**Background**

Club drivers who race electric boats round buoys want a boat they can take out of its case and run the same day. Many ready-made boats have hardware that breaks early and cannot be mended at the water. A specialist maker selling through dealers wants a radio-controlled deep-V mono hull racing boat that can be kept running for years.

**Goals**

- Hull 890 mm long, for its club class. Supplied ready for the owner's battery charger and transmitter, with a stand and race-day spares for the drive.
- 14.8 V supply and 1,500 W.
- At least 75 km/h, and 3 minutes at full power on a charge.
- At least 25 degrees of helm each way. The steering must hold full helm at top speed, about 230 N sideways on the rudder.
- The stern must hold its line in fast buoy turns.
- Running attitude adjustable at the bank.
- Propeller, shaft, motor and servo changed with hand tools.
- Striking driftwood with the rudder should cost only a small, cheap repair.

**Constraints**

- 300 boats a year.
- Shop price about €2,400, so a works cost near €1,200 with spares. Tooling below €20,000.
- The boat, with its hardware fitted, goes into a case 1,150 mm long and 300 mm wide inside.
- Boat, stand and spares together at most 5.5 kg.
- Used in fresh and salt water and left in the sun.
- A swamped boat must stay afloat, and loss of the radio signal must stop the drive.
- The maker has a small workshop for machining, printing, sheet forming and assembly. Regular suppliers do laminating, casting, injection and rubber moulding, laser cutting, tube bending, springs and finishing.

**Design reasoning**

**Design decisions**

**1. Speed from a small propeller, without gears.** At 14.8 V, 1,500 W is about 100 A. A 2,000 rpm/V motor gives 0.48 N m at that current and idles at 29,600 rpm. I allow 26,000 rpm under load and 15% slip: a 63 mm pitch then gives 26,000/60 × 0.063 × 0.85 = 23 m/s, or 84 km/h. A 2:1 reducer would need twice the pitch and a sealed gearbox, so the drive is direct. At 0.7 N m peak and 68% assumed efficiency, thrust is 0.7 × 2,720 × 0.68 / 23 = 56 N.

**2. Five shells a boat, 1,500 a year.** Hand-laid glass would be stiffer for its weight, but the labour does not fit the works cost. Injection tools for an 890 mm hull do not fit the tooling budget. I form the shells from sheet and rout them: the hull in 3 mm ASA, deck and hatch in 2 mm ASA, which stands sunlight. A plain 2 mm deck with a 444 × 112 mm opening is too limp, so 1.2 mm ABS mouldings are bonded under deck and hatch. Their girders and ribs, 10 mm deep, close with the skins into box sections.

**3. A 48 mm motor jacket above a shaft 10 mm over the keel.** At that height the 45 mm propeller runs partly out of the water at speed. The jacket's 24 mm radius would go through the bottom at that height. A straight inclined shaft would tilt the thrust as well. The motor therefore slopes at 10 degrees, and a 4.76 mm flex cable turns level on a 150 mm radius inside a brass tube with a greased PTFE liner.

**4. A cable that shortens under torque.** A 4 mm gap ahead of the drive dog lets it. Until the gap closes, the thrust goes through the cable to the motor's bearing; after that, a PTFE washer bears on the brass bush. The cable is clamped by a slit collet in the coupler, so a new one goes in with a hex key.

**5. A rudder beside the propeller.** A rudder directly astern would block the propeller and shaft from being drawn out. Mine pivots 46 mm to starboard and 86 mm behind the transom.
- The servo, 2.45 N m at stall, can keep up 0.8 N m. A 19 mm arm and a 26 mm tiller make that 0.8 × 26/19 = 1.09 N m. On a blade wholly behind the pivot the force would act 14.7 mm aft of it, where this holds only 74 N. Below the pivot block the blade therefore steps 12 mm forward: at 2.7 mm the servo holds 405 N, and still 233 N if the force acts 2 mm further aft.
- 45 degrees of servo gives about 31 degrees of helm; a stop acts at 33.
- At full throw the 3 mm pushrod carries 2,450 / (19 × cos 45°) = 182 N. Over 135 mm it buckles at about 416 N. It lies 4.5 mm off the servo arm's middle, so it is bent as well, to an estimated 380 MPa; the wire is therefore hard-drawn stainless.
- Where the blade's wedge begins, stress is 230 × 53.5 / 34.5 = 357 MPa. 6061 would yield there, so the blade is 7075-T6.
- The load puts 230 × 0.089 = 20 N m on the transom. A 3 mm doubler and an aluminium backing plate spread it.

**6. Driftwood.** The blade hangs on an M3 bolt and a brass M2.5 screw 9 mm behind it. The screw shears at about 2 × 3 mm² × 240 MPa × 9 mm = 13 N m, and the blade kicks up. Its forward step lies 3.5 mm under the pivot block, ahead of the bolt and below it, so it swings down and aft, away from the block.

**7. Attitude and buoy turns.** The stinger, which carries the propeller shaft, tilts 3 degrees each way under one clamp screw. Two spring-steel trim tabs are bent down by screws. Two swept fins at the transom corners resist sliding; each is set by one bolt.

**8. Cooling without a pump.** Two slanted pickups feed separate circuits for motor and controller. Ram pressure at 23 m/s is ½ × 1,000 × 23² = 265 kPa, so every hose end has a tie. The 4 × 7 mm silicone feed hoses pass the transom unbroken through glands, and a clip keeps the motor's feed away from the servo arm.

**9. Supply and radio.** A 6,500 mAh pack sits under two straps. Its plug is the hard cut-off, followed by a 125 A fuse, 8 AWG leads and a 200 A controller. The waterproof receiver has a fail-safe that cuts the throttle.

**10. Stand and spares.** The rudder reaches 61 mm below the keel. The acrylic stand holds the keel 80 mm up, which leaves 19 mm. The spares are a jacketed motor, a controller, a propeller and a stinger with its bracket.

**Making**

- Shells: formed and routed; the deck's lip has 2 degrees of draft and the girders 15.
- Rails, trays, saddle and doubler: routed phenolic laminate, 2 and 3 mm, cheaper than carbon plate.
- Brackets, standoff, pivot block, blade holder and propeller: milled aluminium, with inside corners a cutter can reach.
- Fittings, jacket, coupler, bushes and shaft end: turned; the through-hull threads have reliefs.
- Fins, backing plate, tabs and stand: laser cut; the tabs are then bent.
- Coloured aluminium is anodised against salt; the bright pieces are still bare in the model and need clear anodising. Highly loaded small drive parts are stainless.
- Bought: motor, controller, servo, receiver, pack, cable, hoses, seals, rod end and fasteners.

**Assembly and service**

1. Bond the doubler into the open hull and fit the transom hardware. Pot its twelve lock nuts in epoxy, so the brackets unscrew from outside.
2. Build motor, mount, tube, rails and servo on the bench; align the group in the hull and bond it.
3. Fit the liner and stinger, then tray, electronics and hoses.
4. Push in the greased shaft from astern, set the gap and close the collet. Add propeller, pushrod and rudder.
5. Bond on the deck with its inner moulding, then pour the bow's resin plug and foam.
6. Strap in the pack, lay in the hatch and tape it.

For service, the motor slides forward off its mount and lifts out through the hatch. The servo comes free once the pushrod is released and the front screw of its bar is out.

**Check against the brief**

- Hull 890 mm: met, as drawn.
- Supplied ready: pack, receiver, stand and spares are included; the buyer must name the transmitters that the receiver has to match.
- 14.8 V, 1,500 W: met: 1,500 / 14.8 = 101 A, under the fuse's 125 A, the motor's 150 A and the controller's 200 A.
- 75 km/h: 84 worked out; to be tested.
- 3 minutes: 6.5 Ah / 100 A = 3.9 minutes to empty, or 3.1 if a fifth is left in the pack; to be tested.
- 25 degrees of helm: met, about 31.
- 230 N on the rudder: 0.8 × 26/19 / 0.0027 = 405 N worked out for the servo's lasting torque, or 233 N 2 mm further aft; the steering must still hold its full load on test, or the blade step further forward. The pushrod holds by the sums above; the blade's fatigue life, at 357 MPa in every turn at full helm and top speed, must still be worked out. The slotted standoff sees 230 × 70.7 / 84 = 194 MPa in bending, and 19 N m of twist on top could bring it near its yield, so both must be summed, and the slot shortened if need be, before the load test.
- Holding the stern in turns: to be tested.
- Attitude adjustment: met, 3 degrees each way at the stinger and up to 4 mm at the tabs.
- Hand-tool service: met for propeller, shaft and motor (5/16 inch spanner, 1.5 and 2 mm hex keys, cutters for the hose ties); to be tested for the servo, which lies half under the deck's aft end.
- Driftwood: to be tested.
- 300 a year: no process here needs a larger run; the workshop's hours per boat are not worked out yet.
- Price and tooling: not costed; both must be, against €1,200 and €20,000, before release. Formed shells, phenolic plates and bought drive parts serve them.
- Case: met, 1,019 mm long and about 260 mm wide, inside 1,150 and 300.
- Mass: 4,450 g estimated; to be weighed.
- Salt and sun: to be tested.
- Swamped: 67 g of foam at 32 kg/m³ is 2.1 litres and lifts 2 kg; the boat's weight under water has to be worked out against that, then tested.
- Signal loss: fail-safe specified; to be tested on each boat.

Limits for the buyer to accept or have changed:
- The boat does not right itself; is a flood chamber wanted?
- At rest the transom has only about 4 mm of freeboard, so the hatch must be taped for every run. More needs a higher transom.
- Deck and hatch will not stand full ram pressure if the boat dives at top speed; that takes deeper girders and ribs.

design.py (build123d, millimetres) builds the pieces and their assembly, and ends with product, the parts list, where each made piece names the folder of its shop programs. Its other words: bodies: what moves as one, the first standing still; joins: how the copies of a body hold; joints: a tree, each at 0 in the pose drawn; loose: taken away before the rest moves; stops: copies that meet at the end of a range; loops: pins that close a linkage; couples: gears, screws, belts and cables; cables: drawn only; order: each copy with the way it comes from, and how far; show: about six seconds of the product at work; beside: lies by the product; bends: pressed aside as the other moves; yearly: how many are made in a year; spec: the ratings, loads, sizes and flows of such a product; turn: leaves its place by turning; drives: what moves each axis; balances: it walks, flies, swims or balances. Part 1 of 3:

FILE: design.py
import functools
import math

from build123d import *


# In the boat x runs aft from the transom, y to starboard and z up from the keel.
KEEL_Z = 80  # the keel over the floor, on the stand

# ---- Hull lines; a line is (at the transom, (where it peaks, its peak), at the bow)
LENGTH = 890
HULL_WALL, WALL = 3, 2
HALF_BEAM, BEAM_X, TRANSOM_HALF, BOW_FULLNESS, BOW_BLUNT = 122, -230, 119, 3.45, 6
SHEER = (63, (-700, 88), 82.5)
TOPSIDE = (14, (-460, 21), 2.5)  # from the sheer down to the chine
FLARE = 7
FOREFOOT_X, STEM_Z, FOREFOOT_POWER = -350, 78.5, 2.3
CHINE_FLAT, STRAKES, STRAKE_W, STRAKE_H = 0.06, (0.42, 0.72), 0.06, 2.2  # all but the height are shares of the chine's breadth
# ---- Deck, in heights over its lip
LIP, LIP_DRAFT = 1.5, 2
GUTTER_AT, RIDGE_AT = 0.65, 0.85  # shares of the half beam
CROWN = (9.5, (-600, 13.5), 13)
GUTTER = (5.5, (-400, 4.5), 5)
RIDGE = (12.5, (-400, 8.5), 9)
BEVEL = 25  # the deck's slope down to the transom
HATCH_X0, HATCH_X1, HATCH_HALF, HATCH_R, HATCH_GAP = -490, -34, 62, 10, 0.8
LEDGE, RECESS = 6, 2.05
CANOPY_NOSE, CANOPY_PEAK, CANOPY_TAIL, CANOPY_HALF, CANOPY_H, CANOPY_BLEND = -466, -375, -70, 46, 22, 1.6
# ---- Inner mouldings, bonded under deck and hatch with methacrylate
INNER_T, GLUE, INNER_X = 1.2, 0.25, -840  # ahead of the inner deck the bow is filled with resin
GIRDER_AT, GIRDER_H, GIRDER_R, GIRDER_DRAFT, CROWN_RAMP = (0.53, 0.71), 10, 3, 15, (-600, -500)  # a hat girder each side of the opening, in shares of the half beam
SKIRT, NOTCH = 0.6, (15.875, 2)  # the share of the topside that the skirt laps; its notches round the side fittings, to so far under the sheer
RIBS, RIB_H, RIM_DROP, RIM_PLAY, RIM_DRAFT = 7, 10, 5, 0.5, 1  # the hatch's cross ribs, and its rim, which ends under the sheer
PLATE, THIN, DOUBLER_T, BOND, SEAM, DOUBLER_SEAM = 3, 2, 3, 0.05, 0.1, 0.15
TRANSOM_IN = -(HULL_WALL + BOND + DOUBLER_T)  # the doubler's forward face
FLOOR = HULL_WALL + 0.1  # from the outer skin to what is bonded on the floor
RAIL_Y, RAIL_X0, RAIL_X1 = 25, -207, -12
RAIL_TOP = ((-12, 31), (-76, 31), (-86, 26), (-106, 29), (-116, 39), (-207, 39))
RAIL_SLOTS, RAIL_SLOT_W = ((-199, -183, 33), (-175, -138, 33), (-52, -24, 26)), 4  # from x, to x, height
SADDLE_Z, SADDLE_HORN, LIMBER = -64, 20, 6  # the frame under the motor's jacket, along the drive
SERVO_TRAY_X0, SERVO_TRAY_X1, SERVO_TRAY_Z = -67.5, -10.5, 22.5
TRAY_X0, TRAY_X1, TRAY_HALF, TRAY_Z, TRAY_WING, BEARER_Y = -458, -230, 42, 32, 52, 29
FLOAT_X = -520  # 2 litres of foam ahead of here keep a swamped boat up; this hull has no flood chamber, and does not right itself
# ---- Holes and threads
CLEAR, SNUG, SWIVEL = {3: 3.4, 4: 4.5}, 3.2, 3.2  # M3 holes that locate, and that a stud rocks in
PITCH = {2.5: 0.45, 3: 0.5, 4: 0.7}
PLAIN_WASHER = (3.2, 7, 0.5)  # ISO 7089 M3
FINE, RELIEF = 0.75, (1.1, 1.5)  # the through-hull fittings' pitch, and their thread relief
# ---- Motor, jacket and mount; the drive's own z runs aft along the shaft from the motor's face
MOTOR_X, MOTOR_Z, TILT = -126, 28, 10
MOTOR_D, MOTOR_L, MOTOR_SHAFT_D, MOTOR_SHAFT_L, MOTOR_BOLTS, PILOT_D = 40, 82, 5, 18, 25, 14.5  # 40 mm motor face: M3 on 25
JACKET_D, JACKET_L, JACKET_Z, JACKET_BORE, WATER_D, WATER_LAND = 48, 61, -72.5, 40.2, 42, 5.5
RING_CORD, RING_AT, RING_GROOVE_D, RING_GROOVE_W = 1.5, 2.5, 42.4, 2  # O-ring 40 x 1.5
PORT_AT, PORT_ANGLE, PORT_SEAT, PORT_SPOT, PORT_D = 9, 45, 23.3, 11.113, 5  # M5 x 0.5
FACE_T, FACE_R, FACE_SIDE, FACE_SCREW_Y, SIDE_TAPPED = 6, 20, 9, 2, 7
TUBE_D, TUBE_BORE, TUBE_L, TUBE_BLEND, SPIGOTS, WINDOW_W, WINDOW_Z = 16, 12.5, 43, 2.5, (4.4, 2.5), 7.5, (8.5, 34)
TUBE_NECK, TUBE_NECK_Z, SEAL_POCKET = 7.5, (36.5, 39.5), 12  # the shaft seal stops at the neck, and has room to swell in the pocket behind it
SEAL_LAND, SEAL_LAND_Z = 10, (45, 48)  # a land in the pocket squeezes the seal onto the stuffing tube
REAR_T, REAR_TOP, REAR_SIDE, REAR_KEEL, REAR_SCREW_Y, TUBE_SCREW_D = 8, 12, -2, (5, -11), 5, 2.5
COUPLER_D, COUPLER_L, COUPLER_Z, COUPLER_GRUBS, FLAT = 11, 26, 7, (5, 15.5, 21.5), 0.4
COUPLER_SEAT, COUPLER_BORE, COUPLER_GROOVES, COUPLER_GROOVE = MOTOR_SHAFT_L - COUPLER_Z + 0.5, 6.35, (8.7, 10.2, 11.7), (10.2, 0.7)
COUPLER_BALANCE = (3, 0.6)  # a drilling opposite each set screw
# ---- Shaft line
SHAFT_Z, CABLE_D, BEND_R = 10, 4.76, 150  # 3/16 inch flex cable and propeller bore
COLLET_D, COLLET_L, COLLET_SLIT, COLLET_FLAT = COUPLER_BORE - 0.03, COUPLER_L - COUPLER_SEAT, 0.5, (0.3, 10.2)  # it holds 1.4 N m and 600 N
STUFFING_D, STUFFING_WALL, STUFFING_HOLE, STUFFING_Z0, STUFFING_X1 = 7.938, 0.7, 8, 44, 14
STUFFING_PASS = 8.3  # its holes in transom and stinger bracket, filled with epoxy and sealant
LINER_D, LINER_BORE, LINER_X1 = 6.4, 5.2, 32  # it is packed with waterproof grease, and shut in between the seal and a neck in the stinger
SHAFT_SEAL_D, SHAFT_SEAL_NOSE, SHAFT_SEAL_GRIP = 10.4, (6.6, 2), 0.2  # the nose that carries its lip; how much each bore is stretched
BARREL_D, BARREL_X0, BARREL_X1, BARREL_BORE, BARREL_NECK, BARREL_NECK_X = 10, 6.5, 74, 8, 5.5, 37
BARREL_SOCKETS = ((8.5, STUFFING_X1 + 1), (6.8, LINER_X1 + 0.7))  # bore and end for tube and liner, with room to trim
TRIM, TRIM_PIVOT, TRIM_CLAMP, TRIM_SLOT_D, CHEEK_TOP = 3, (10.5, 10.5), (18, 30), 5.2, 35  # over the shaft's axis; key and spanner pass over the pickups to the clamp
WEB_T, WEB = 4, ((BARREL_X0, 0), (BARREL_X0, CHEEK_TOP), (24, CHEEK_TOP), (31, 9), (42, 9), (46, 0))
STINGER_FOOT, STINGER_FOOT_T, STINGER_SCREWS = ((5, -7), (14, -2), (14, 27), (6, CHEEK_TOP)), 3.5, ((10.5, 4), (10.5, 23.5))
CHEEK_GAP, CHEEK_Y, CHEEK = WEB_T + 0.1, 4.5, ((0, 6.5), (24, 6.5), (24, CHEEK_TOP), (0, CHEEK_TOP))
BUSH_L, BUSH_FLANGE = 22, 1
JOURNAL_D, BUSH_BORE, STUB_D, STUB_X0, SOCKET_D, SOCKET_L, STUB_THREAD, TAIL_L = 6.3, 6.35, 4.73, 42, 4.8, 10, 9, 8  # 1/4 inch stepped down to 3/16
END_GAP, THRUST_T = 4, 1  # the cable may shorten by the gap; until then it takes the thrust to the motor's bearing
DOG_D, DOG_L, DOG_TOOTH_W, DOG_TOOTH_H = 10, 7, 2.5, 2.4
DOG_SLOT = (DOG_TOOTH_W + 0.15, DOG_TOOTH_H + 0.2)
PROP_D, PROP_PITCH, PROP_RAKE, HUB_D, HUB_L, BLADE_Z = 45, 63, 0.12, 9, 24, 13.5  # size 4514, left-handed
BLADE_ROOT_T, BLADE_TIP_T, BLADE_SHARP, BLADE_FILLET, CUP = 1.9, 0.9, 0.2, (2.8, 1.2), (0.5, 14)  # the fillet's reach and height; the cup's height and degrees
TRAILING, TIP_ARC, LEADING = -26, 2, ((19.5, 27), (12.5, 42), (4, 36))  # degrees; (radius, degrees)
NUT_AF, NUT_HEX, NUT_L = 7.938, 6, 18
DOG_X = BARREL_X1 + BUSH_FLANGE + END_GAP + THRUST_T
PROP_X = DOG_X + DOG_L
# ---- Steering
SERVO_X, SERVO_Y, SERVO_L, SERVO_W, SERVO_H, SERVO_AXIS = -49, 10, 40.4, 20, 27, 10.1  # low-profile standard servo, 25-tooth spline
ARM_R, ARM_Y, ARM_T, THROW, TILLER_R = 19, 14, 3, 45, 26  # the rudder swings 31 degrees each way
RUDDER_STOP = 33  # here the holder meets the pivot block, with the blade 10 clear of the propeller's circle
POST_L, POST_W, POST_H, POST_TAPPED, BAR_Y, BAR_T = 7, 9, SERVO_W - 0.3, 6.5, -6, 3.04  # the posts stop short, so that the bar grips the servo
LINK_D, LINK_L, LINK_HOLE_AT, LINK_TAPPED, LINK_STUD, LINK_PLAY, ROD_D = 6, 10, 2.8, 6.5, 7.6, 0.2, 3
SERVO_Z = SERVO_TRAY_Z + PLATE + SERVO_W / 2
ROD_Y, ROD_Z = ARM_Y + ARM_T + LINK_PLAY + LINK_HOLE_AT, SERVO_Z + ARM_R
RUDDER_X, RUDDER_Y, RUDDER_Z = 86, ROD_Y + TILLER_R, 51  # the middle of the pivot
EYE_D, EYE_W, EYE_BALL, EYE_BALL_W, EYE_L, EYE_SHANK, EYE_HEX, EYE_TAPPED = 12, 4.5, 7.94, 6, 21, 6.5, (7, 3), 10  # M3 female rod end
ROD_NOSE, ROD_FLAT, ROD_CHAMFER, ROD_THREADED, ROD_ENGAGED = 6, (0.3, 3.175), 0.4, 14, 8  # the connector's set screw sits in the flat, and the rod end's thread sets the neutral
ROD_L = ROD_NOSE + RUDDER_X - SERVO_X - EYE_L + ROD_ENGAGED
STANDOFF_L, STANDOFF_H, STANDOFF_T, STANDOFF_FOOT, STANDOFF_FOOT_T, STANDOFF_SCALLOP, STANDOFF_EAR_R = 73, 25, 7, 24, 5, 7.938, 3.5
STANDOFF_HOLES, STANDOFF_RELIEF = ((-8.5, -8.5), (-8.5, 8.5), (8.5, 8.5), (8.5, -0.5)), 8  # the foot's outer corner is cut away over the trim tab
BACKING, BACKING_T = ((-15, -12), (4, -12), (15, -6), (15, 12), (-15, 12)), 1.9
STANDOFF_SLOT, SLOT_BEVEL, CROSS_SCREW_X, CROSS_SCREW_Z, SLIT_W, SLIT_L = (11, 54, 14), 1, 68, 8.5, 3, 10
KNUCKLE_D, KNUCKLE_H, KNUCKLE_BEVEL, KNUCKLE_SLOPE, TONGUE_T, LUG_T = 10, 36, 3, 6, SLIT_W - 0.1, 5
PIN_D, PIN_HOLE, PIVOT_BUSH, PIVOT_FLANGE = 4, 4.03, (6, 8), (8.5, 0.75)
HOLDER_L, HOLDER_W, HOLDER_NOSE, FORK_X = 27, 12, (-4.4, 1.5), 5.5
HOLDER_H = KNUCKLE_H - 2 * (LUG_T + PIVOT_FLANGE[1] + 0.15)
BLADE_BOLTS = ((13, SNUG), (22, 2.7))  # x and hole of the M3 bolt and of the brass M2.5 screw, which shears at 13 N m, before the pivot yields
PIN_GRUB_D, PIN_GRUB_Z, FORK_PLAY = 2.5, (KNUCKLE_H - LUG_T) / 2, 0.12
BLADE_T, BLADE_CHORD, BLADE_DEPTH, BLADE_SHOULDER, BLADE_RUN_OUT, BLADE_WEDGE, BLADE_EDGE = 4.76, 26, 112, 28, 3.048, 23, 0.3
TILLER_T, TILLER_W, TILLER_PAD, TILLER_H = 3, 7, 3, 12
TILLER_TOP = ROD_Z - EYE_BALL_W / 2 - PLAIN_WASHER[2] - RUDDER_Z
BELLOWS_D, BELLOWS_FOLD, BELLOWS_FOLDS, BELLOWS_X, BELLOWS_BEAD = 14, 7, 4, 2, (2.2, 0.7)
# ---- Turn fins and trim tabs
FIN_X, FIN_Y, FIN_Z, FIN_T, FIN_SWEEP, FIN_RANGE = 13, 115, 56, 1.9, 50, (-80, 98.5)
FIN_TIP, FIN_BELLY, FIN_HEAD, FIN_BACK, FIN_BEVEL, FIN_EDGE = (13, -62), (-3, -34), 8, (19, -8), 4, 0.3
FIN_LUG_T, FIN_LUG_H, FIN_FOOT, FIN_FOOT_T, FIN_SCREWS = 6, 13, 24, 3.5, (12, 20)
TAB_AT, TAB_W, TAB_L, TAB_T, TAB_BEND_R, TAB_RISE, TAB_FLANGE, TAB_SCREWS, TAB_CORNER = 62, 48, 44, 0.76, 3.04, 0.3, 14.5, (7, 9.5), 1.5  # spring-hard sheet, nearly flush with the bottom
TAB_FOOT, TAB_FOOT_T, TAB_ARM_Y, TAB_ARM_W, TAB_ARM_Z, TAB_ARM_L, TAB_RIB_W, TAB_RIB_L, TAB_RIB_Z, TAB_ADJUST_X = (4.5, 14.5), 4, 17, 7, (10.5, 14.5), 33, 3, 22, 20, 29
CORNER_R, BALL_R = 3.5, 4.763 / 2  # inside corners of milled brackets
# ---- Cooling: two ram-fed circuits in 4 x 7 silicone hose
HOSE_D, HOSE_BORE, HOSE_BEND, BARB_D, BARB_L, WATERWAY = 7, 4, 120, 4.4, 9, 2.8
CLIP_T, CLIP_W, CLIP_REACH = 0.8, 9, 9  # a P-clip on the servo's bar keeps the motor's feed off the steering
PICKUP_Y, PICKUP_Z, PICKUP_X, PICKUP_SLANT, PICKUP_D, PICKUP_WALL, PICKUP_ENDS = 20.5, 31, 29, 45, 4.3, 0.5, (-33, 17)
PICKUP_POST_L, PICKUP_POST_D, PICKUP_HEAD_D, PICKUP_HEAD_L, PICKUP_TAPPED = 37.5, 8.5, 10.5, 15, 10
GLAND_Y, GLAND_Z, GLAND_D, GLAND_FLANGE, GLAND_L, GLAND_BORE = (3, -16), 54, 10, (13, 2), 10, 6.3  # the bore squeezes the hose by a tenth
SEAL_T, SEAL_SET = 1, 0.8  # flat seals under the flanges, free and squeezed
ROD_THREAD, ROD_FLANGE, ROD_BORE, ROD_SPIGOT = 12, 15, 9.2, (11, 5)
FITTING_Y, FITTING_Z = ROD_Y + 0.5, ROD_Z - 2.2  # the middle of the rod's sway
OUTLET_X, OUTLET_DROP, OUTLET_D, OUTLET_FLANGE, OUTLET_L = (-150, -304), 8.5, 8, (12.5, 2.5), 7
ELBOW, ELBOW_BARB_Z, WASHER_T = (7, 6.5, 9), 5.5, 1
# ---- Electrics
ESC_X, ESC_Y, ESC_L, ESC_W, ESC_BASE, ESC_LID, ESC_PORTS = -268, -26, 68, 52, 16, (32, 16), 8
PACK_X, PACK, STRAP_X, STRAP_W, STRAP_T = -380, (138, 47, 48), (-332, -422), 20, 1.5
RECEIVER_X, RECEIVER_Y, RECEIVER, SERVO_PLUG, PAD_T = -256, 18, (35, 24, 14), (8, 2.6, 14), 1
PLUG_X, PLUG, PACK_PAD_T = -377, (32, 21, 10), 2
FUSE_X, FUSE_Y, FUSE = -352, -34, (42, 14, 10)
SUPPLY_D, PHASE_D, COAX_D = 6.3, 5, 1.1  # 8 AWG and 10 AWG in silicone, and the aerial's lead
AERIAL_X, AERIAL_HEAD_L, AERIAL_AT, AERIAL_WAY, AERIAL_TIP = -238, 13, 7, 4, 31  # a quarter wave stands free over the post
AERIAL_POST_D, AERIAL_POST_Z, AERIAL_CONE, AERIAL_BORE = 8.5, (2.5, 14, 28), (7, 4.4), 3.2  # foot, shoulder and tip over the base's axis
SPARE_ESC, SPARE_MOTOR, SPARE_LEADS, SPARE_PROP, SPARE_STINGER = (-543, -224, -94), (-434, -234, -113), (-333, -164, 30), (-300, -226, -35), (-211, -216, -14)
SPARE_THROTTLE = (-534, -267, 10)
# ---- Stand: two cradles that lean toward each other, halved into two rails; heights are from each plate's foot
STAND_T, STAND_X, STAND_SPAN, STAND_LEAN, STAND_Y, STAND_LAP, STAND_PLAY = 6, -277, 243, 15, 90, 40, 0.2  # the laps are cemented
CRADLE_TOP_Y, CRADLE_SIDE, CRADLE_SLOT_FROM, CRADLE_ARCH = 94, ((101, 112), (101, 93), (120, 0), (106, 0)), 26, ((73, 26), (57, 40))
STAND_RAIL = ((92, 20), (103, 0), (143, 0), (146, 12), (132, 57))

BASE = (Align.CENTER, Align.CENTER, Align.MIN)
sin, cos, tan = (lambda angle, f=f: f(math.radians(angle)) for f in (math.sin, math.cos, math.tan))


# ======== Lines of hull, deck and hatch

def fair(x, aft, peak, bow, power=2):
    """A line of the boat: two parabolas that meet level at the peak."""
    at, top = peak
    if x > at:
        return top + (aft - top) * (1 - x / at) ** 2
    return top + (bow - top) * ((at - x) / (LENGTH + at)) ** power


def sheer_z(x):
    return fair(x, *SHEER)


def half_beam(x):
    if x > BEAM_X:
        return fair(x, TRANSOM_HALF, (BEAM_X, HALF_BEAM), 0)
    pointed, nose = (1 - ((BEAM_X - at) / (LENGTH + BOW_BLUNT + BEAM_X)) ** BOW_FULLNESS for at in (x, -LENGTH - 0.5))
    return HALF_BEAM * math.sqrt(max(pointed**2 - nose**2, 0) / (1 - nose**2))


def keel_z(x):
    return STEM_Z * (max(FOREFOOT_X - x, 0) / (LENGTH + FOREFOOT_X)) ** FOREFOOT_POWER


def stations(aft, fore, count=26):
    """Frames from aft to fore, closer together toward the bow."""
    return [aft + (fore - aft) * sin(90 * k / count) for k in range(count + 1)]


def hull_points(x):
    """Keel, strakes, chine flat, chine and sheer of the outer skin, to starboard."""
    drop = fair(x, *TOPSIDE, 2.4)
    side, top = half_beam(x), sheer_z(x)
    chine, low = side - drop * tan(FLARE), top - drop
    fade = (chine / HALF_BEAM) ** 2  # strakes and flat run out toward the bow
    edge = chine * (1 - CHINE_FLAT)
    rise = (low - keel_z(x)) / (chine - (chine - edge) * fade)
    bottom = lambda y, proud=0: Vector(x, y, keel_z(x) + rise * y - proud)
    points = [bottom(0)]
    for share in STRAKES:
        y, w = chine * share, chine * STRAKE_W
        points += [bottom(y - w), bottom(y, STRAKE_H * fade), bottom(y + w / 3)]
    return [*points, bottom(edge), Vector(x, chine, low), Vector(x, side, top)]


def hull_section(x, wall=0.0, above=0.0):
    """The starboard half of a frame as (y, z), moved in by wall and carried on above the sheer."""
    here, aft, fore = hull_points(x), hull_points(x + 0.1), hull_points(x - 0.1)
    lines = []
    for k in range(len(here) - 1):
        across = (here[k + 1] - here[k]).normalized()
        normal = (aft[k] + aft[k + 1] - fore[k] - fore[k + 1]).cross(across).normalized()
        inward = Vector(0, -across.Z, across.Y)
        lines.append((here[k] + inward * (wall / normal.dot(inward)), across))
    meet = lambda p, u, q, v: p + u * ((q - p).cross(v).X / u.cross(v).X)
    keel, chine = meet(*lines[0], Vector(x, 0, 0), Vector(0, 0, 1)), meet(*lines[-2], *lines[-1])
    top = meet(*lines[-1], Vector(x, 0, sheer_z(x) + above), Vector(0, 1, 0))
    if chine.Y > HALF_BEAM / 3:
        between = [meet(*a, *b) for a, b in zip(lines[:-2], lines[1:-1])]
    else:
        between = [p + (keel - here[0]) * (1 - p.Y / here[-2].Y) + (chine - here[-2]) * (p.Y / here[-2].Y) for p in here[1:-2]]
    return [(p.Y, p.Z) for p in (keel, *between, chine, top)]


def bottom_z(x, y, wall=0.0):
    """The height of the bottom at y, or with wall of the floor inside."""
    half = hull_section(x, wall)
    (y0, z0), (y1, z1) = next(pair for pair in zip(half, half[1:]) if pair[1][0] >= abs(y))
    return z0 + (z1 - z0) * (abs(y) - y0) / (y1 - y0)


DEADRISE = math.degrees(math.atan(bottom_z(0, 10) / 10))


def mirrored(half):
    """A whole outline from its half on the positive side."""
    return [*half, *((-a, b) for a, b in half[::-1] if a)]


@functools.cache
def hull_body(wall=0.0, above=0.0):
    """The hull as a solid, or with wall the room inside it."""
    return Solid.make_loft([Wire.make_polygon([(x, y, z) for y, z in mirrored(hull_section(x, wall, above))]) for x in stations(-wall, -LENGTH + 1.2 * wall)])


def deck_z(x, y):
    """The deck's skin: a crowned centre, a gutter, and a rounded ridge that falls to the lip."""
    v, taper = abs(y) / half_beam(x), (half_beam(x) / HALF_BEAM) ** 0.7 * min(1, 0.4 + half_beam(x) / 60)
    crown, gutter, ridge = (fair(x, *line) * taper for line in (CROWN, GUTTER, RIDGE))
    if v <= GUTTER_AT:
        return sheer_z(x) + LIP + crown - (crown - gutter) * (v / GUTTER_AT) ** fair(x, 2, (-600, 3.5), 2.5)
    bend = lambda u: math.hypot(u - RIDGE_AT, fair(x, 0.03, (-500, 0.08), 0.1))
    tent = lambda u: (bend(GUTTER_AT) * (1 - u) + bend(1) * (u - GUTTER_AT)) / (1 - GUTTER_AT) - bend(u)
    chord = lambda u: gutter * (1 - u) / (1 - GUTTER_AT)
    return sheer_z(x) + LIP + chord(v) + (ridge - chord(RIDGE_AT)) * tent(v) / tent(RIDGE_AT)


def canopy_z(x, y):
    """The deck's crown with the teardrop canopy blended into it."""
    if x < CANOPY_PEAK:
        dome = 1 - ((CANOPY_PEAK - x) / (CANOPY_PEAK - CANOPY_NOSE)) ** 2.2 - abs(y / CANOPY_HALF) ** 2.4
    else:
        u = (x - CANOPY_PEAK) / (CANOPY_TAIL - CANOPY_PEAK)
        dome = 1 - (math.hypot(u, 0.35) - 0.35) / (math.hypot(1, 0.35) - 0.35) - abs(y / CANOPY_HALF) ** 2.4 * (1 - 0.3 * u * u)
    return deck_z(x, y) + CANOPY_BLEND * math.log1p(math.exp(CANOPY_H * dome / CANOPY_BLEND))


def under(skin, x, y, wall):
    """The height that lies wall under a skin, measured square to it."""
    steep = min(math.hypot(1, (skin(x + 0.1, y) - skin(x - 0.1, y)) / 0.2), 1.2)
    return min(skin(x, y + wall * sin(angle)) - wall * steep * cos(angle) for angle in range(-60, 61, 5)) if wall else skin(x, y)


def curve(points):
    return Edge.make_spline(points, parameters=list(range(len(points))))


def closed(edges, *corners):
    """A frame from its curved top and the corners under it."""
    ends = [edges[-1] @ 1, *corners, edges[0] @ 0]
    return Wire([*edges, *(Edge.make_line(a, b) for a, b in zip(ends, ends[1:]))])


def ceiling(x, y, wall):
    return under(deck_z, x, y, wall * (1 + 0.06 * max(0, 1 - half_beam(x) / 60)))  # the sheet stays thicker in the bow


def deck_frame(x, wall, below):
    side = half_beam(x) - wall * math.hypot(1, (half_beam(x + 0.1) - half_beam(x - 0.1)) / 0.2)
    gutter = min(GUTTER_AT * half_beam(x), 0.8 * side)
    spot = lambda y: Vector(x, y, ceiling(x, y, wall))
    wing = [gutter + (side - gutter) * k / 8 for k in range(9)]
    tops = [curve([spot(y) for y in run]) for run in ([-y for y in wing[::-1]], [gutter * k / 6 for k in range(-6, 7)], wing)]
    foot = side + (LIP + below) * tan(LIP_DRAFT)
    return closed(tops, *(Vector(x, y, sheer_z(x) - below) for y in (foot, -foot)))


DECK_BEVEL = Plane((0, 0, SHEER[0] + LIP), z_dir=(sin(BEVEL), 0, cos(BEVEL)))


@functools.cache
def deck_body(wall=0.0, below=-SEAM):
    """The deck as a solid down to the sheer, or with wall the room under it."""
    body = Solid.make_loft([deck_frame(x, wall, below) for x in stations(-wall, -LENGTH + 1.2 * wall)])
    return body.split(DECK_BEVEL.offset(-wall), keep=Keep.BOTTOM)


@functools.cache
def slab(skin, wall, frames, ribs):
    """What lies more than wall under a skin, over the hatch and a little round it."""
    wires, half = [], HATCH_HALF + 7
    for k in range(frames + 1):
        x = HATCH_X0 - 10 + (HATCH_X1 - HATCH_X0 + 20) * k / frames
        top = curve([Vector(x, y, under(skin, x, y, wall)) for y in (half * j / ribs for j in range(-ribs, ribs + 1))])
        wires.append(closed([top], *(Vector(x, y, 40 - wall) for y in (half, -half))))
    return Solid.make_loft(wires)


def hatch_prism(grow, draft=0):
    with BuildPart() as prism:
        with BuildSketch(Plane.XY.offset(50)), Locations(((HATCH_X0 + HATCH_X1) / 2, 0)):
            RectangleRounded(HATCH_X1 - HATCH_X0 + 2 * grow, 2 * (HATCH_HALF + grow), HATCH_R + grow)
        extrude(amount=90, taper=draft)
    return prism.part


def recess(wall=0.0):
    """The hatch's seat in the deck, or with wall the sheet round it as well."""
    seat = Pos(-wall / 10, 0, 0) * hatch_prism(HATCH_GAP + wall) - slab(deck_z, RECESS + wall, 10, 6)
    floor = seat.faces().sort_by(Axis.Z)[0]
    return seat.chamfer(1.05 * wall, 0.95 * wall, floor.edges(), floor) if wall else seat


def skirt_z(x):
    return sheer_z(x) - SKIRT * fair(x, *TOPSIDE, 2.4)


def skirt_y(x, wall=0.0):
    """The skirt's edge lies against the topside; the wedge over it is filled with the adhesive."""
    return hull_section(x, HULL_WALL + GLUE + wall, skirt_z(x) - sheer_z(x))[-1][0]


def inner_runs(x, wall=0.0):
    """Crown, girder's floor and wing of the inner deck to starboard, as runs of (y, z) on its upper face, or wall under it. The crown sinks to pass under the hatch's ledge."""
    beam, deep, mitre = half_beam(x), WALL + GLUE + wall, wall * tan(45 - GIRDER_DRAFT / 2)
    sunk = RECESS * sin(90 * min(max((x - CROWN_RAMP[0]) / (CROWN_RAMP[1] - CROWN_RAMP[0]), 0), 1)) ** 2
    near, far, side = GIRDER_AT[0] * beam - mitre, GIRDER_AT[1] * beam + mitre, skirt_y(x, wall) - (sheer_z(x) + LIP - skirt_z(x)) * tan(LIP_DRAFT)
    crown = [(y, ceiling(x, y, deep) - sunk) for y in (near * k / 5 for k in range(6))]
    wing = [(y, ceiling(x, y, deep)) for y in (far + (side - far) * k / 8 for k in range(9))]
    floor = ceiling(x, GUTTER_AT * beam, WALL + GLUE) - GIRDER_H * (beam / HALF_BEAM) ** 1.5 - wall
    return crown, [(y + way * (z - floor) * tan(GIRDER_DRAFT), floor) for way, (y, z) in ((1, crown[-1]), (-1, wing[0]))], wing


def trough(points, reach):
    """Edges through the points, each corner rounded from reach before it to reach after it."""
    edges, at = [], points[0]
    for corner, after in zip(points[1:], points[2:]):
        coming, going = (corner - at).normalized(), (after - corner).normalized()
        edges += [Edge.make_line(at, corner - coming * reach), Edge.make_tangent_arc(corner - coming * reach, coming, corner + going * reach)]
        at = corner + going * reach
    return [*edges, Edge.make_line(at, points[-1])]


def inner_frame(x, wall, below):
    crown, girder, wing = inner_runs(x, wall)
    port, starboard = (lambda run, side=side: [Vector(x, side * y, z) for y, z in run[::side]] for side in (-1, 1))
    walls, reach = [crown[-1], *girder, wing[0]], (GIRDER_R * half_beam(x) / HALF_BEAM + wall) * tan(45 - GIRDER_DRAFT / 2)
    tops = [curve(port(wing)), *trough(port(walls), reach), curve(port(crown[1:]) + starboard(crown)), *trough(starboard(walls), reach), curve(starboard(wing))]
    foot = skirt_y(x, wall) + below * tan(LIP_DRAFT)
    return closed(tops, *(Vector(x, y, skirt_z(x) - below) for y in (foot, -foot)))


INNER_ENDS = (TRANSOM_IN - GLUE, INNER_X)


def inner_body(wall=0.0, below=0.0):
    """The inner deck as a solid down to its skirt's edge, or with wall the room under it; with below it runs on past that edge and past both ends."""
    body = Solid.make_loft([inner_frame(x, wall, below) for x in stations(INNER_ENDS[0] + below, INNER_ENDS[1] - below, 32)])
    return body.split(DECK_BEVEL.offset(-WALL - GLUE - wall), keep=Keep.BOTTOM)


RIM_IN = LEDGE + RIM_PLAY


def ribbed_z(x, y):
    """The hatch's skin with the cross ribs sunk into it."""
    return canopy_z(x, y) - RIB_H * sin(180 * RIBS * (x - HATCH_X0 - RIM_IN) / (HATCH_X1 - HATCH_X0 - 2 * RIM_IN)) ** 4


def rim_z(x, y=0):
    return sheer_z(x) - RIM_DROP


def inner_hatch_body(wall=0.0):
    """The inner hatch as a solid, or with wall the room under it."""
    return slab(ribbed_z, WALL + GLUE + wall, 12 * RIBS, 12) & hatch_prism(-RIM_IN - wall, RIM_DRAFT)


# ======== Places

def place(at, z_dir, x_dir=None):
    return Location(Plane(origin=at, x_dir=x_dir, z_dir=z_dir))


def aft(x, y, z):
    """A place whose own z points aft and whose y points up."""
    return place((x, y, z), (1, 0, 0), (0, 1, 0))


def fore(x, y, z):
    return place((x, y, z), (-1, 0, 0), (0, 1, 0))


def abeam(x, y, z, side):
    """A place whose own z points to starboard (1) or to port (-1)."""
    return place((x, y, z), (0, side, 0), (1, 0, 0))


def topside(x, side):
    """A place under the sheer to starboard (1) or to port (-1), its z pointing out and its y up."""
    skin = lambda at, drop: Vector(at, side * (half_beam(at) - drop * tan(FLARE)), sheer_z(at) - drop)
    along, down = skin(x - side, OUTLET_DROP) - skin(x + side, OUTLET_DROP), skin(x, OUTLET_DROP + 1) - skin(x, OUTLET_DROP)
    return place(skin(x, OUTLET_DROP), down.cross(along), along)


SIDES = (1, -1)
DRIVE = place((MOTOR_X, 0, MOTOR_Z), (cos(TILT), 0, -sin(TILT)), (0, 1, 0))
KNEE_X, KNEE = MOTOR_X + (MOTOR_Z - SHAFT_Z) / tan(TILT), BEND_R * tan(TILT / 2)  # where the two shaft axes cross, and half the bend
BEND_Z = (MOTOR_Z - SHAFT_Z) / sin(TILT) - KNEE  # where the bend begins, along the drive
TABS = [Rot(side * DEADRISE, 0, 0) * Pos(0, side * TAB_AT, 0) for side in SIDES]
FINS = [Pos(0, side * FIN_Y, FIN_Z) * Rot(90 - 90 * side, 0, 0) for side in SIDES]
PICKUPS = [aft(0, side * PICKUP_Y, PICKUP_Z) * Rot(0, 0, side * DEADRISE) for side in SIDES]
PICKUP_HOLE = Pos(0, 0, PICKUP_X) * Rot(PICKUP_SLANT - 90, 0, 0)
PORTS = [Rot(0, 0, -side * PORT_ANGLE) * place((0, PORT_SEAT, at), (0, 1, 0), (0, 0, side)) for side, at in zip(SIDES, (PORT_AT, JACKET_L - PORT_AT))]
SIDE_HOLES = [*(topside(x, -1) for x in OUTLET_X), topside(AERIAL_X, 1)]
AERIAL_AXIS = place((0, 0, AERIAL_AT), (0, 1, 0))  # the post's, in its base
STINGER_HOLES = [(side * y, z) for side in SIDES for y, z in STINGER_SCREWS]
TAB_HOLES = [tab * aft(0, side * TAB_SCREWS[0], TAB_SCREWS[1]) for tab in TABS for side in SIDES]
FIN_HOLES = [aft(0, side * (FIN_Y - y), FIN_Z) for side in SIDES for y in FIN_SCREWS]
REAR_Z = FACE_T + TUBE_L
RAIL_HOLES = [(DRIVE * Pos(0, y, z)).position for y, z in ((FACE_SCREW_Y, FACE_T / 2), (REAR_SCREW_Y, REAR_Z + REAR_T / 2))]
POST_X = [SERVO_X - SERVO_AXIS + SERVO_L / 2 + end * (SERVO_L + POST_L + 0.4) / 2 for end in (-1, 1)]
TRANSOM_HOLES = [  # y, z, diameter; every foot and screw on them is bedded in sealant, which is not drawn
    (0, SHAFT_Z, STUFFING_PASS), (FITTING_Y, FITTING_Z, ROD_THREAD + 0.2),
    *((y, GLAND_Z, GLAND_D + 0.2) for y in GLAND_Y),
    *((side * PICKUP_Y, PICKUP_Z, CLEAR[4]) for side in SIDES),
    *((y, SHAFT_Z + z, CLEAR[3]) for y, z in STINGER_HOLES),
    *((RUDDER_Y + y, RUDDER_Z + z, CLEAR[3]) for y, z in STANDOFF_HOLES),
    *((hole.position.Y, hole.position.Z, CLEAR[3]) for hole in TAB_HOLES + FIN_HOLES),
]


# ======== Features

def outline(points, radius=0, plane=Plane.XY):
    """A sketch through the points, its corners rounded."""
    with BuildSketch(plane) as sketch:
        with BuildLine():
            Polyline(*points, close=True)
        make_face()
        if radius:
            fillet(sketch.vertices(), radius)
    return sketch.sketch


def half_section(*points):
    """The sketch of a turned piece through (diameter, z) points."""
    return outline([(d / 2, z) for d, z in points], plane=Plane.XZ)


def tapped(d, depth):
    """A blind thread from z = 0 down, with the tap drill's hole and point under it."""
    core, deep = d - PITCH[d], depth + 3 * PITCH[d]
    with BuildPart() as hole:
        revolve(half_section((0, 0), (d, 0), (d, -depth), (core, -depth), (core, -deep), (0, -deep - 0.3 * core)), Axis.Z)
    return hole.part


def bore(d, depth):
    """A plain hole from z = 0 down."""
    return Solid.make_cylinder(d / 2, depth, Plane((0, 0, -depth)))


def drilled(d, depth):
    """A hole from z = 0 down, with the drill's point under it."""
    with BuildPart() as hole:
        revolve(half_section((0, 0), (d, 0), (d, -depth), (0, -depth - 0.3 * d)), Axis.Z)
    return hole.part


def barb(z):
    """Points of a hose barb that stands up from z, to its tip."""
    return [(HOSE_BORE, z), (HOSE_BORE, z + BARB_L - 4), (BARB_D, z + BARB_L - 4), (BARB_D, z + BARB_L - 3), (HOSE_BORE - 0.3, z + BARB_L)]


# ======== Shells and what is bonded into them

def make_hull():
    with BuildPart() as hull:
        add(hull_body())
        add(hull_body(HULL_WALL, 3), mode=Mode.SUBTRACT)
        add([aft(1, y, z) * bore(d, HULL_WALL + 2) for y, z, d in TRANSOM_HOLES], mode=Mode.SUBTRACT)
        add([at * Pos(0, 0, 1) * bore(OUTLET_D + 0.2, HULL_WALL + 2) for at in SIDE_HOLES], mode=Mode.SUBTRACT)
    return hull.part


def make_deck():
    with BuildPart() as deck:
        add(deck_body())
        add(recess(), mode=Mode.SUBTRACT)
        add(deck_body(WALL, 3) - recess(WALL), mode=Mode.SUBTRACT)
        add(hatch_prism(-LEDGE), mode=Mode.SUBTRACT)
    return deck.part


def make_hatch():
    with BuildPart() as hatch:  # lies flush in the recess, with no latch; the owner tapes it down for each run, which holds and seals it
        add(slab(canopy_z, 0, 56, 14))
        add(hatch_prism(0), mode=Mode.INTERSECT)
        add(slab(canopy_z, WALL, 56, 14), mode=Mode.SUBTRACT)
    return hatch.part


def make_inner_deck():  # its girders frame the opening; its skirt centres the deck in the hull and laps the seam
    with BuildPart() as inner:
        add(inner_body())
        add(inner_body(INNER_T, 3), mode=Mode.SUBTRACT)
        add(hatch_prism(RIM_PLAY - LEDGE), mode=Mode.SUBTRACT)
        with Locations(*((at.position.X, at.position.Y, sheer_z(at.position.X) - NOTCH[1]) for at in SIDE_HOLES)):
            Box(NOTCH[0], NOTCH[0], NOTCH[0], align=(Align.CENTER, Align.CENTER, Align.MAX), mode=Mode.SUBTRACT)
    return inner.part


def make_inner_hatch():  # its ribs close with the skin into box beams; its rim stands in the opening
    with BuildPart() as inner:
        add(inner_hatch_body())
        add(slab(rim_z, 0, 10, 1), mode=Mode.SUBTRACT)
        add(inner_hatch_body(INNER_T), mode=Mode.SUBTRACT)
    return inner.part


DOUBLER_AT = aft(TRANSOM_IN, 0, 0)
DOUBLER_TOP = Plane(DOUBLER_AT.inverse() * DECK_BEVEL.offset(-WALL - DOUBLER_SEAM).location)  # the deck is bonded to it, across the transom's seam


def make_doubler():  # lies in y, z of the transom
    keel, *_, edge, chine, top = hull_section(TRANSOM_IN, HULL_WALL + 1.4, 1.7)
    with BuildPart() as doubler:
        with BuildSketch():
            add(outline(mirrored([keel, edge, chine, top]), 2))
            for y, z, d in TRANSOM_HOLES:
                with Locations((y, z)):
                    Circle(d / 2, mode=Mode.SUBTRACT)
        extrude(amount=DOUBLER_T)
        split(bisect_by=DOUBLER_TOP, keep=Keep.BOTTOM)
    return doubler.part


def floor_line(x0, x1, y):
    """Points of a plate's lower edge that follows the floor at y."""
    return [(x, bottom_z(x, y, FLOOR + BOND)) for x in (x0 + (x1 - x0) * k / 6 for k in range(7))]


def make_rail():  # lies in x, z of the boat
    with BuildPart() as rail:
        with BuildSketch() as side:
            with BuildLine():
                foot = Spline(floor_line(RAIL_X0, RAIL_X1, RAIL_Y + PLATE))
                Polyline(foot @ 1, *RAIL_TOP, foot @ 0)
            make_face()
            fillet(side.vertices().sort_by(Axis.Y)[2:], 8)
            with Locations(*((p.X, p.Z) for p in RAIL_HOLES)):
                Circle(CLEAR[3] / 2, mode=Mode.SUBTRACT)
            for x0, x1, z in RAIL_SLOTS:
                with Locations(((x0 + x1) / 2, z)):
                    SlotOverall(x1 - x0, RAIL_SLOT_W, mode=Mode.SUBTRACT)
        extrude(amount=PLATE)
    return rail.part


def make_saddle():  # square to the drive; bilge water passes under its middle
    axis, side, seat = (DRIVE * Pos(0, 0, SADDLE_Z + PLATE)).position, RAIL_Y - BOND, JACKET_D / 2 + 0.02
    floor = lambda y: (y, (bottom_z(axis.X, y, FLOOR) - axis.Z) / cos(TILT))
    with BuildPart() as saddle:
        with BuildSketch():
            add(outline(mirrored([floor(LIMBER), floor(side), (side, -math.sqrt(seat**2 - SADDLE_HORN**2))])))
            Circle(seat, mode=Mode.SUBTRACT)
        extrude(amount=PLATE)
    return saddle.part


def make_servo_tray():
    with BuildPart() as tray:
        extrude(outline([(x, side * (RAIL_Y - 0.15)) for x, side in ((SERVO_TRAY_X0, 1), (SERVO_TRAY_X0, -1), (SERVO_TRAY_X1, -1), (SERVO_TRAY_X1, 1))], 1), PLATE)
        with Locations(*(Pos(x, BAR_Y) * Rot(180, 0, 0) for x in POST_X)):
            CounterSinkHole(CLEAR[3] / 2, 6.72 / 2, counter_sink_angle=90)
    return tray.part


def make_bearer():  # lies in x, z of the boat
    with BuildPart() as bearer:
        with BuildSketch():
            with BuildLine():
                foot = Spline(floor_line(TRAY_X0, TRAY_X1, BEARER_Y + PLATE))
                Polyline(foot @ 1, (TRAY_X1, TRAY_Z), (TRAY_X0, TRAY_Z), foot @ 0)
            make_face()
        extrude(amount=PLATE)
    return bearer.part


def make_battery_tray():
    wing = ESC_X - ESC_L / 2 - 2
    with BuildPart() as tray:
        with BuildSketch():
            add(outline([(TRAY_X0, TRAY_HALF), (TRAY_X0, -TRAY_HALF), (wing, -TRAY_HALF), (wing, -TRAY_WING), (TRAY_X1, -TRAY_WING), (TRAY_X1, TRAY_HALF)], 4))
            with Locations(*((x, side * (PACK[1] + STRAP_T) / 2) for x in STRAP_X for side in SIDES)):
                SlotOverall(STRAP_W + 0.5, 4, mode=Mode.SUBTRACT)
            with Locations((PACK_X, 0)), GridLocations(22, 0, 6, 1):
                SlotOverall(32, 12, rotation=90, mode=Mode.SUBTRACT)
            with Locations(((TRAY_X0 + TRAY_X1) / 2, 0)), GridLocations(TRAY_X1 - TRAY_X0 - 24, 2 * TRAY_HALF - 10, 2, 2):
                SlotOverall(16, 4, mode=Mode.SUBTRACT)
        extrude(amount=THIN)
    return tray.part


def poured(frames, half):
    """What sets in the bow, from its starboard half at each frame."""
    with BuildPart() as fill:
        add(Solid.make_loft([Wire.make_polygon([(x, y, z) for y, z in mirrored(half(x))]) for x in frames]))
    return fill.part


def make_nose_plug():  # poured with the bow down, it backs the seam ahead of the inner deck
    def half(x):
        hull = hull_section(x, HULL_WALL + GLUE)
        gutter = min(GUTTER_AT * half_beam(x), 0.8 * hull[-1][0])
        return hull + [(y, ceiling(x, y, WALL + GLUE)) for y in ((gutter + hull[-1][0]) / 2, gutter, gutter / 2, 0)]
    return poured(stations(INNER_X - GLUE, 2 * HULL_WALL - LENGTH, 6), half)


def make_float():  # poured after it
    def half(x):
        crown, girder, wing = inner_runs(x, INNER_T + GLUE)
        return [*hull_section(x, HULL_WALL + GLUE)[:-1], (skirt_y(x, INNER_T + GLUE), skirt_z(x) - GLUE), *wing[::-2], *girder[::-1], *crown[::-1]]
    return poured(stations(FLOAT_X, INNER_X, 14), half)


# ======== Motor mount, jacket and coupler

def make_face_plate():
    with BuildPart() as plate:
        with BuildSketch() as face:
            Circle(FACE_R)
            Rectangle(2 * RAIL_Y, 2 * FACE_SIDE)
            fillet([v for v in face.vertices() if abs(v.X) < RAIL_Y - 1], CORNER_R)
            Circle(PILOT_D / 2, mode=Mode.SUBTRACT)
            with GridLocations(MOTOR_BOLTS, 0, 2, 1):
                Circle(CLEAR[3] / 2, mode=Mode.SUBTRACT)
        extrude(amount=FACE_T)
        with Locations(*(place((side * RAIL_Y, FACE_SCREW_Y, FACE_T / 2), (side, 0, 0)) for side in SIDES)):
            add(tapped(3, SIDE_TAPPED), mode=Mode.SUBTRACT)
    return plate.part


def make_mount_tube():  # z = 0 at the motor's face
    z0, z1, seat = FACE_T - SPIGOTS[0], REAR_Z + SPIGOTS[1] - 0.1, PILOT_D - 0.04  # held in the face plate by retaining compound; it slips out of the rear plate
    rim, foot = TUBE_D + 2 * TUBE_BLEND + 0.4, REAR_Z - 0.5
    with BuildPart() as tube:
        revolve(half_section((TUBE_BORE, z0), (seat - 0.6, z0), (seat, z0 + 0.3), (seat, FACE_T), (TUBE_D, FACE_T), (TUBE_D, foot), (rim, foot), (rim, REAR_Z),
                             (seat, REAR_Z), (seat, z1 - 0.3), (seat - 0.6, z1), (SEAL_POCKET, z1), *((SEAL_LAND, z) for z in SEAL_LAND_Z[::-1]),
                             (SEAL_POCKET, SEAL_LAND_Z[0]), (SEAL_POCKET, TUBE_NECK_Z[1]), *((TUBE_NECK, z) for z in TUBE_NECK_Z[::-1]), (TUBE_BORE, TUBE_NECK_Z[0])), Axis.Z)
        fillet(tube.edges().filter_by(GeomType.CIRCLE).filter_by_position(Axis.Z, foot - 0.1, foot + 0.1).sort_by(SortBy.RADIUS)[0], TUBE_BLEND)
        with BuildSketch(Plane.XZ), Locations((0, sum(WINDOW_Z) / 2)):
            SlotOverall(WINDOW_Z[1] - WINDOW_Z[0], WINDOW_W, rotation=90)
        extrude(amount=-TUBE_D, mode=Mode.SUBTRACT)
    return tube.part


def make_rear_plate():
    with BuildPart() as plate:
        extrude(outline(mirrored([REAR_KEEL, (RAIL_Y, REAR_SIDE), (RAIL_Y, REAR_TOP)]), 1), REAR_T)
        with Locations(Rot(180, 0, 0)):
            CounterBoreHole(STUFFING_HOLE / 2, PILOT_D / 2, SPIGOTS[1])
        with Locations(*(place((side * RAIL_Y, REAR_SCREW_Y, REAR_T / 2), (side, 0, 0)) for side in SIDES)):
            add(tapped(3, SIDE_TAPPED), mode=Mode.SUBTRACT)
        add(place((0, REAR_TOP, (REAR_T + SPIGOTS[1]) / 2), (0, 1, 0)) * bore(TUBE_SCREW_D, REAR_TOP), mode=Mode.SUBTRACT)
    return plate.part


def make_jacket():
    def lands(z, way):
        groove = [z + way * (RING_AT + k * RING_GROOVE_W / 2) for k in (-1, 1)]
        return [(JACKET_D, z + way), (JACKET_D - 2, z), (JACKET_BORE + 0.8, z), (JACKET_BORE, z + way * 0.6), (JACKET_BORE, groove[0]), (RING_GROOVE_D, groove[0]),
                (RING_GROOVE_D, groove[1]), (JACKET_BORE, groove[1]), (JACKET_BORE, z + way * WATER_LAND), (WATER_D, z + way * WATER_LAND)]
    with BuildPart() as jacket:
        revolve(half_section(*lands(0, 1), *lands(JACKET_L, -1)[::-1]), Axis.Z)
        with Locations(*PORTS):
            Cylinder(PORT_SPOT / 2, 2, align=BASE, mode=Mode.SUBTRACT)
            add(bore(PORT_D, 5), mode=Mode.SUBTRACT)
    return jacket.part


def make_coupler():
    with BuildPart() as coupler:
        revolve(half_section((MOTOR_SHAFT_D, 0), (COUPLER_D - 1, 0), (COUPLER_D, 0.5), (COUPLER_D, COUPLER_L - 0.5), (COUPLER_D - 1, COUPLER_L),
                             (COUPLER_BORE + 0.8, COUPLER_L), (COUPLER_BORE, COUPLER_L - 0.4), (COUPLER_BORE, COUPLER_SEAT), (MOTOR_SHAFT_D, COUPLER_SEAT)), Axis.Z)
        with Locations(*((0, 0, z) for z in COUPLER_GROOVES)):
            add(ring(COUPLER_GROOVE[0], COUPLER_D + 1, COUPLER_GROOVE[1]), mode=Mode.SUBTRACT)
        with Locations(*(place((0, COUPLER_D, z), (0, 1, 0)) for z in COUPLER_GRUBS)):
            add(bore(4, COUPLER_D), mode=Mode.SUBTRACT)
        with Locations(*(place((0, -COUPLER_D / 2, z), (0, -1, 0)) for z in COUPLER_GRUBS)):
            add(drilled(*COUPLER_BALANCE), mode=Mode.SUBTRACT)
    return coupler.part


COLLET_FLAT_Z = sum(COUPLER_GRUBS[1:]) / 2 - COUPLER_SEAT

def make_collet():  # two set screws sit in its flat and shut it round the flex shaft
    with BuildPart() as collet:
        revolve(half_section((CABLE_D, 0), (COLLET_D - 0.6, 0), (COLLET_D, 0.3), (COLLET_D, COLLET_L), (CABLE_D + 0.8, COLLET_L), (CABLE_D, COLLET_L - 0.4)), Axis.Z)
        with Locations((0, COLLET_D / 2, COLLET_FLAT_Z)):
            Box(COLLET_D, 2 * COLLET_FLAT[0], COLLET_FLAT[1], mode=Mode.SUBTRACT)
        Box(COLLET_D, COLLET_SLIT, COLLET_L, align=(Align.MAX, Align.CENTER, Align.MIN), mode=Mode.SUBTRACT)
    return collet.part


# ======== Shaft line

def shaft_tube(outside, inside, z0, x1):
    """A tube that follows the flex cable from z0 on the drive's axis, round the bend, to x1."""
    start, bend = ((DRIVE * Pos(0, 0, z)).position for z in (z0, BEND_Z))
    with BuildPart() as tube:
        with BuildLine() as path:
            slope = Line(start, bend)
            arc = TangentArc(bend, (KNEE_X + KNEE, 0, SHAFT_Z), tangent=slope % 1)
            Line(arc @ 1, (x1, 0, SHAFT_Z))
        with BuildSketch(Plane(start, z_dir=slope % 0)):
            Circle(outside / 2)
            Circle(inside / 2, mode=Mode.SUBTRACT)
        sweep(path=path.line)
    return tube.part


def make_stuffing_tube():
    return shaft_tube(STUFFING_D, STUFFING_D - 2 * STUFFING_WALL, STUFFING_Z0, STUFFING_X1)


def make_stinger_bracket():  # z = 0 on the shaft's axis
    with BuildPart() as bracket:
        extrude(outline(mirrored(STINGER_FOOT), 3, Plane.YZ), STINGER_FOOT_T)
        with BuildSketch(Plane.XZ) as cheeks:
            add(outline(CHEEK))
            fillet(cheeks.vertices().group_by(Axis.X)[-1], 5)
        extrude(amount=CHEEK_Y, both=True)
        with Locations((STINGER_FOOT_T, 0, 0)):
            Box(50, CHEEK_GAP, 100, align=(Align.MIN, Align.CENTER, Align.CENTER), mode=Mode.SUBTRACT)
        with Locations(aft(0, 0, 0)):
            Hole(STUFFING_PASS / 2)
        with Locations(*(aft(0, y, z) for y, z in STINGER_HOLES)):
            Hole(CLEAR[3] / 2)
        with Locations(*(abeam(x, 0, z, 1) for x, z in (TRIM_PIVOT, TRIM_CLAMP))):
            Hole(SNUG / 2)
    return bracket.part


def make_stinger():  # z = 0 on the shaft's axis
    with BuildPart() as stinger:
        with BuildSketch(Plane.YZ.offset(BARREL_X0)):
            Circle(BARREL_D / 2)
        extrude(amount=BARREL_X1 - BARREL_X0)
        with BuildSketch(Plane.XZ) as web:
            add(outline(WEB))
            fillet([v for v in web.vertices() if v.Y > 0], CORNER_R)
        extrude(amount=WEB_T / 2, both=True)
        with Locations(aft(0, 0, 0)):
            Hole(BARREL_NECK / 2)
        add([fore(BARREL_X0, 0, 0) * drilled(d, end - BARREL_X0) for d, end in BARREL_SOCKETS], mode=Mode.SUBTRACT)
        add(aft(BARREL_X1, 0, 0) * drilled(BARREL_BORE, BARREL_X1 - BARREL_NECK_X), mode=Mode.SUBTRACT)
        for (x, z), d in ((TRIM_PIVOT, SNUG), (TRIM_CLAMP, TRIM_SLOT_D)):
            with Locations(abeam(x, 0, z, 1)):
                Hole(d / 2)
    return stinger.part


def make_stinger_bush():
    seat = BARREL_BORE - 0.04  # held by retaining compound
    with BuildPart() as bush:
        revolve(half_section((BUSH_BORE, -BUSH_L), (seat - 0.6, -BUSH_L), (seat, 0.5 - BUSH_L), (seat, 0), (BARREL_D - 1, 0), (BARREL_D - 1, BUSH_FLANGE), (BUSH_BORE, BUSH_FLANGE)), Axis.Z)
    return bush.part


STUB_L = PROP_X + HUB_L + STUB_THREAD - 1 - STUB_X0
STUB_STEP, STUB_SHOULDER, STUB_RELIEF = DOG_X - STUB_X0, STUB_L - STUB_THREAD - 1.5, 3.1  # the nut clamps propeller and dog against the step
STUB_FLAT = (DOG_X + DOG_L / 2 - STUB_X0, 4.763)  # its middle and its length


def make_stub_shaft():
    with BuildPart() as stub:
        revolve(half_section((0, SOCKET_L + 0.3 * SOCKET_D), (SOCKET_D, SOCKET_L), (SOCKET_D, 0), (JOURNAL_D - 0.6, 0), (JOURNAL_D, 0.5), (JOURNAL_D, STUB_STEP), (STUB_D, STUB_STEP), (STUB_D, STUB_SHOULDER), (STUB_RELIEF, STUB_SHOULDER),
                             (STUB_RELIEF, STUB_SHOULDER + 1.5), (4, STUB_SHOULDER + 1.5), (4, STUB_L - 0.5), (3, STUB_L), (0, STUB_L)), Axis.Z)
        with Locations((0, STUB_D / 2, STUB_FLAT[0])):
            Box(STUB_D, 2 * FLAT, STUB_FLAT[1], mode=Mode.SUBTRACT)
    return stub.part


def make_drive_dog():
    with BuildPart() as dog:
        revolve(half_section((CABLE_D, 0), (DOG_D - 0.8, 0), (DOG_D, 0.4), (DOG_D, DOG_L + DOG_TOOTH_H), (CABLE_D, DOG_L + DOG_TOOTH_H)), Axis.Z)
        with Locations(*((0, side * (DOG_D + DOG_TOOTH_W) / 2, DOG_L) for side in SIDES)):
            Box(2 * DOG_D, DOG_D, DOG_TOOTH_H, align=BASE, mode=Mode.SUBTRACT)
        add(place((0, DOG_D, DOG_L / 2), (0, 1, 0)) * bore(3, DOG_D), mode=Mode.SUBTRACT)
    return dog.part


def blade_z(r, angle, face):
    """The aft (1) face of a propeller blade is a raked helix, cupped at the trailing edge; the forward (-1) face runs down to a sharp leading edge and tip."""
    out, (widest, leading) = (r - HUB_D / 2) / (PROP_D - HUB_D) * 2, LEADING[1]
    inside = 1 - (max(r - widest, 0) / (PROP_D / 2 - widest)) ** 2 - (max(angle - TIP_ARC, 0) / (leading - TIP_ARC)) ** 2
    thick = BLADE_SHARP + (BLADE_ROOT_T + (BLADE_TIP_T - BLADE_ROOT_T) * out - BLADE_SHARP) * max(inside, 0)
    blend = BLADE_FILLET[1] * max(1 - (r - HUB_D / 2) / BLADE_FILLET[0], 0) ** 2
    helix = BLADE_Z + PROP_RAKE * (r - HUB_D / 2) - PROP_PITCH * angle / 360 + CUP[0] * out * max(1 - (angle - TRAILING) / CUP[1], 0) ** 2
    return helix + (blend if face > 0 else -blend - thick) * math.hypot(1, PROP_PITCH / (2 * math.pi * r))


def polar(r, angle):
    return r * cos(angle), r * sin(angle)


def make_propeller():  # balanced by hand, on the blades' forward faces
    radii = [HUB_D / 2 - 0.4 + (PROP_D - HUB_D + 2) / 2 * (k / 12) ** 1.8 for k in range(13)]
    faces = lambda angle: [curve([Vector(*polar(r, angle), blade_z(r, angle, face)) for r in radii[::face]]) for face in SIDES]
    helix = Solid.make_loft([Wire([a, Edge.make_line(a @ 1, b @ 0), b, Edge.make_line(b @ 1, a @ 0)]) for a, b in map(faces, range(TRAILING - 4, TRAILING + 75, 6))])
    with BuildPart() as blade:
        with BuildSketch(Plane.XY.offset(-5)):
            with BuildLine():
                tip = CenterArc((0, 0), PROP_D / 2, TRAILING, TIP_ARC - TRAILING)
                leading = Spline(tip @ 1, *(polar(*p) for p in LEADING), tangents=(tip % 1, polar(-1, LEADING[-1][1] + 12)))
                Polyline(leading @ 1, (0, 0), tip @ 0)
            make_face()
        extrude(amount=HUB_L + 10)
        add(helix, mode=Mode.INTERSECT)
    with BuildPart() as propeller:
        Cylinder(HUB_D / 2, HUB_L, align=BASE)
        with PolarLocations(0, 2):
            add(blade.part)
        Hole(CABLE_D / 2)
        Box(DOG_SLOT[0], 2 * HUB_D, DOG_SLOT[1], align=BASE, mode=Mode.SUBTRACT)  # for the dog's teeth
    return propeller.part


def make_propeller_nut():
    with BuildPart() as nut:
        with BuildSketch(Plane.XZ):
            with BuildLine():
                Polyline((NUT_AF / 2 - 0.1, NUT_HEX + 1), (NUT_AF / 2 + 0.9, NUT_HEX), (NUT_AF / 2 + 0.9, 1), (NUT_AF / 2 - 0.1, 0), (0, 0), (0, NUT_L), (0.6, NUT_L))
                TangentArc((NUT_AF / 2 - 0.1, NUT_HEX + 1), (0.6, NUT_L), tangent=(0, 1))
            make_face()
        revolve(axis=Axis.Z)
        with BuildSketch():
            RegularPolygon(NUT_AF / 2, 6, major_radius=False)
        extrude(amount=NUT_L, mode=Mode.INTERSECT)
        add(Rot(180, 0, 0) * tapped(4, STUB_THREAD + 0.2), mode=Mode.SUBTRACT)
    return nut.part


# ======== Steering

def make_standoff():
    with BuildPart() as standoff:
        with BuildSketch(Plane.XZ) as side:
            Rectangle(STANDOFF_L, STANDOFF_H, align=(Align.MIN, Align.CENTER))
            fillet(side.vertices().group_by(Axis.X)[-1], 3)
            with Locations((sum(STANDOFF_SLOT[:2]) / 2, 0)):
                SlotOverall(STANDOFF_SLOT[1] - STANDOFF_SLOT[0], STANDOFF_SLOT[2], mode=Mode.SUBTRACT)
        extrude(amount=STANDOFF_T / 2, both=True)
        chamfer([edge for face in standoff.faces().filter_by(Axis.Y) for edge in face.inner_wires()[0].edges()], SLOT_BEVEL)
        Box(STANDOFF_FOOT_T, STANDOFF_FOOT, STANDOFF_H, align=(Align.MIN, Align.CENTER, Align.CENTER))
        fillet([e for e in standoff.edges().filter_by(Axis.Z) if (abs(e.center().X - STANDOFF_FOOT_T) + abs(abs(e.center().Y) - STANDOFF_T / 2)) < 0.01], BALL_R)
        with Locations(aft(0, -STANDOFF_FOOT / 2, 0)):
            Hole(STANDOFF_SCALLOP / 2)  # leaves the foot two ears
        ears = standoff.edges().filter_by(Axis.X).group_by(Axis.Y)[0].sort_by(Axis.Z)
        fillet([ears[0], ears[-1]], STANDOFF_EAR_R)
        with Locations((0, STANDOFF_T / 2, -STANDOFF_H / 2)):
            Box(2 * STANDOFF_FOOT_T + 6, STANDOFF_FOOT, STANDOFF_RELIEF, align=(Align.CENTER, Align.MIN, Align.MIN), mode=Mode.SUBTRACT)
        with Locations(*(aft(STANDOFF_FOOT_T, y, z) for y, z in STANDOFF_HOLES)):
            Hole(3 / 2)
        with Locations((STANDOFF_L, 0, 0)):
            Box(2 * SLIT_L, SLIT_W, STANDOFF_H, mode=Mode.SUBTRACT)
        with Locations(*(abeam(CROSS_SCREW_X, 0, up * CROSS_SCREW_Z, 1) for up in SIDES)):
            Hole(SNUG / 2)
    return standoff.part


def make_backing_plate():  # lies in y, z of the transom
    with BuildPart() as plate:
        with BuildSketch():
            add(outline(BACKING, 3))
            with Locations(*STANDOFF_HOLES):
                Circle(SNUG / 2, mode=Mode.SUBTRACT)
        extrude(amount=BACKING_T)
    return plate.part
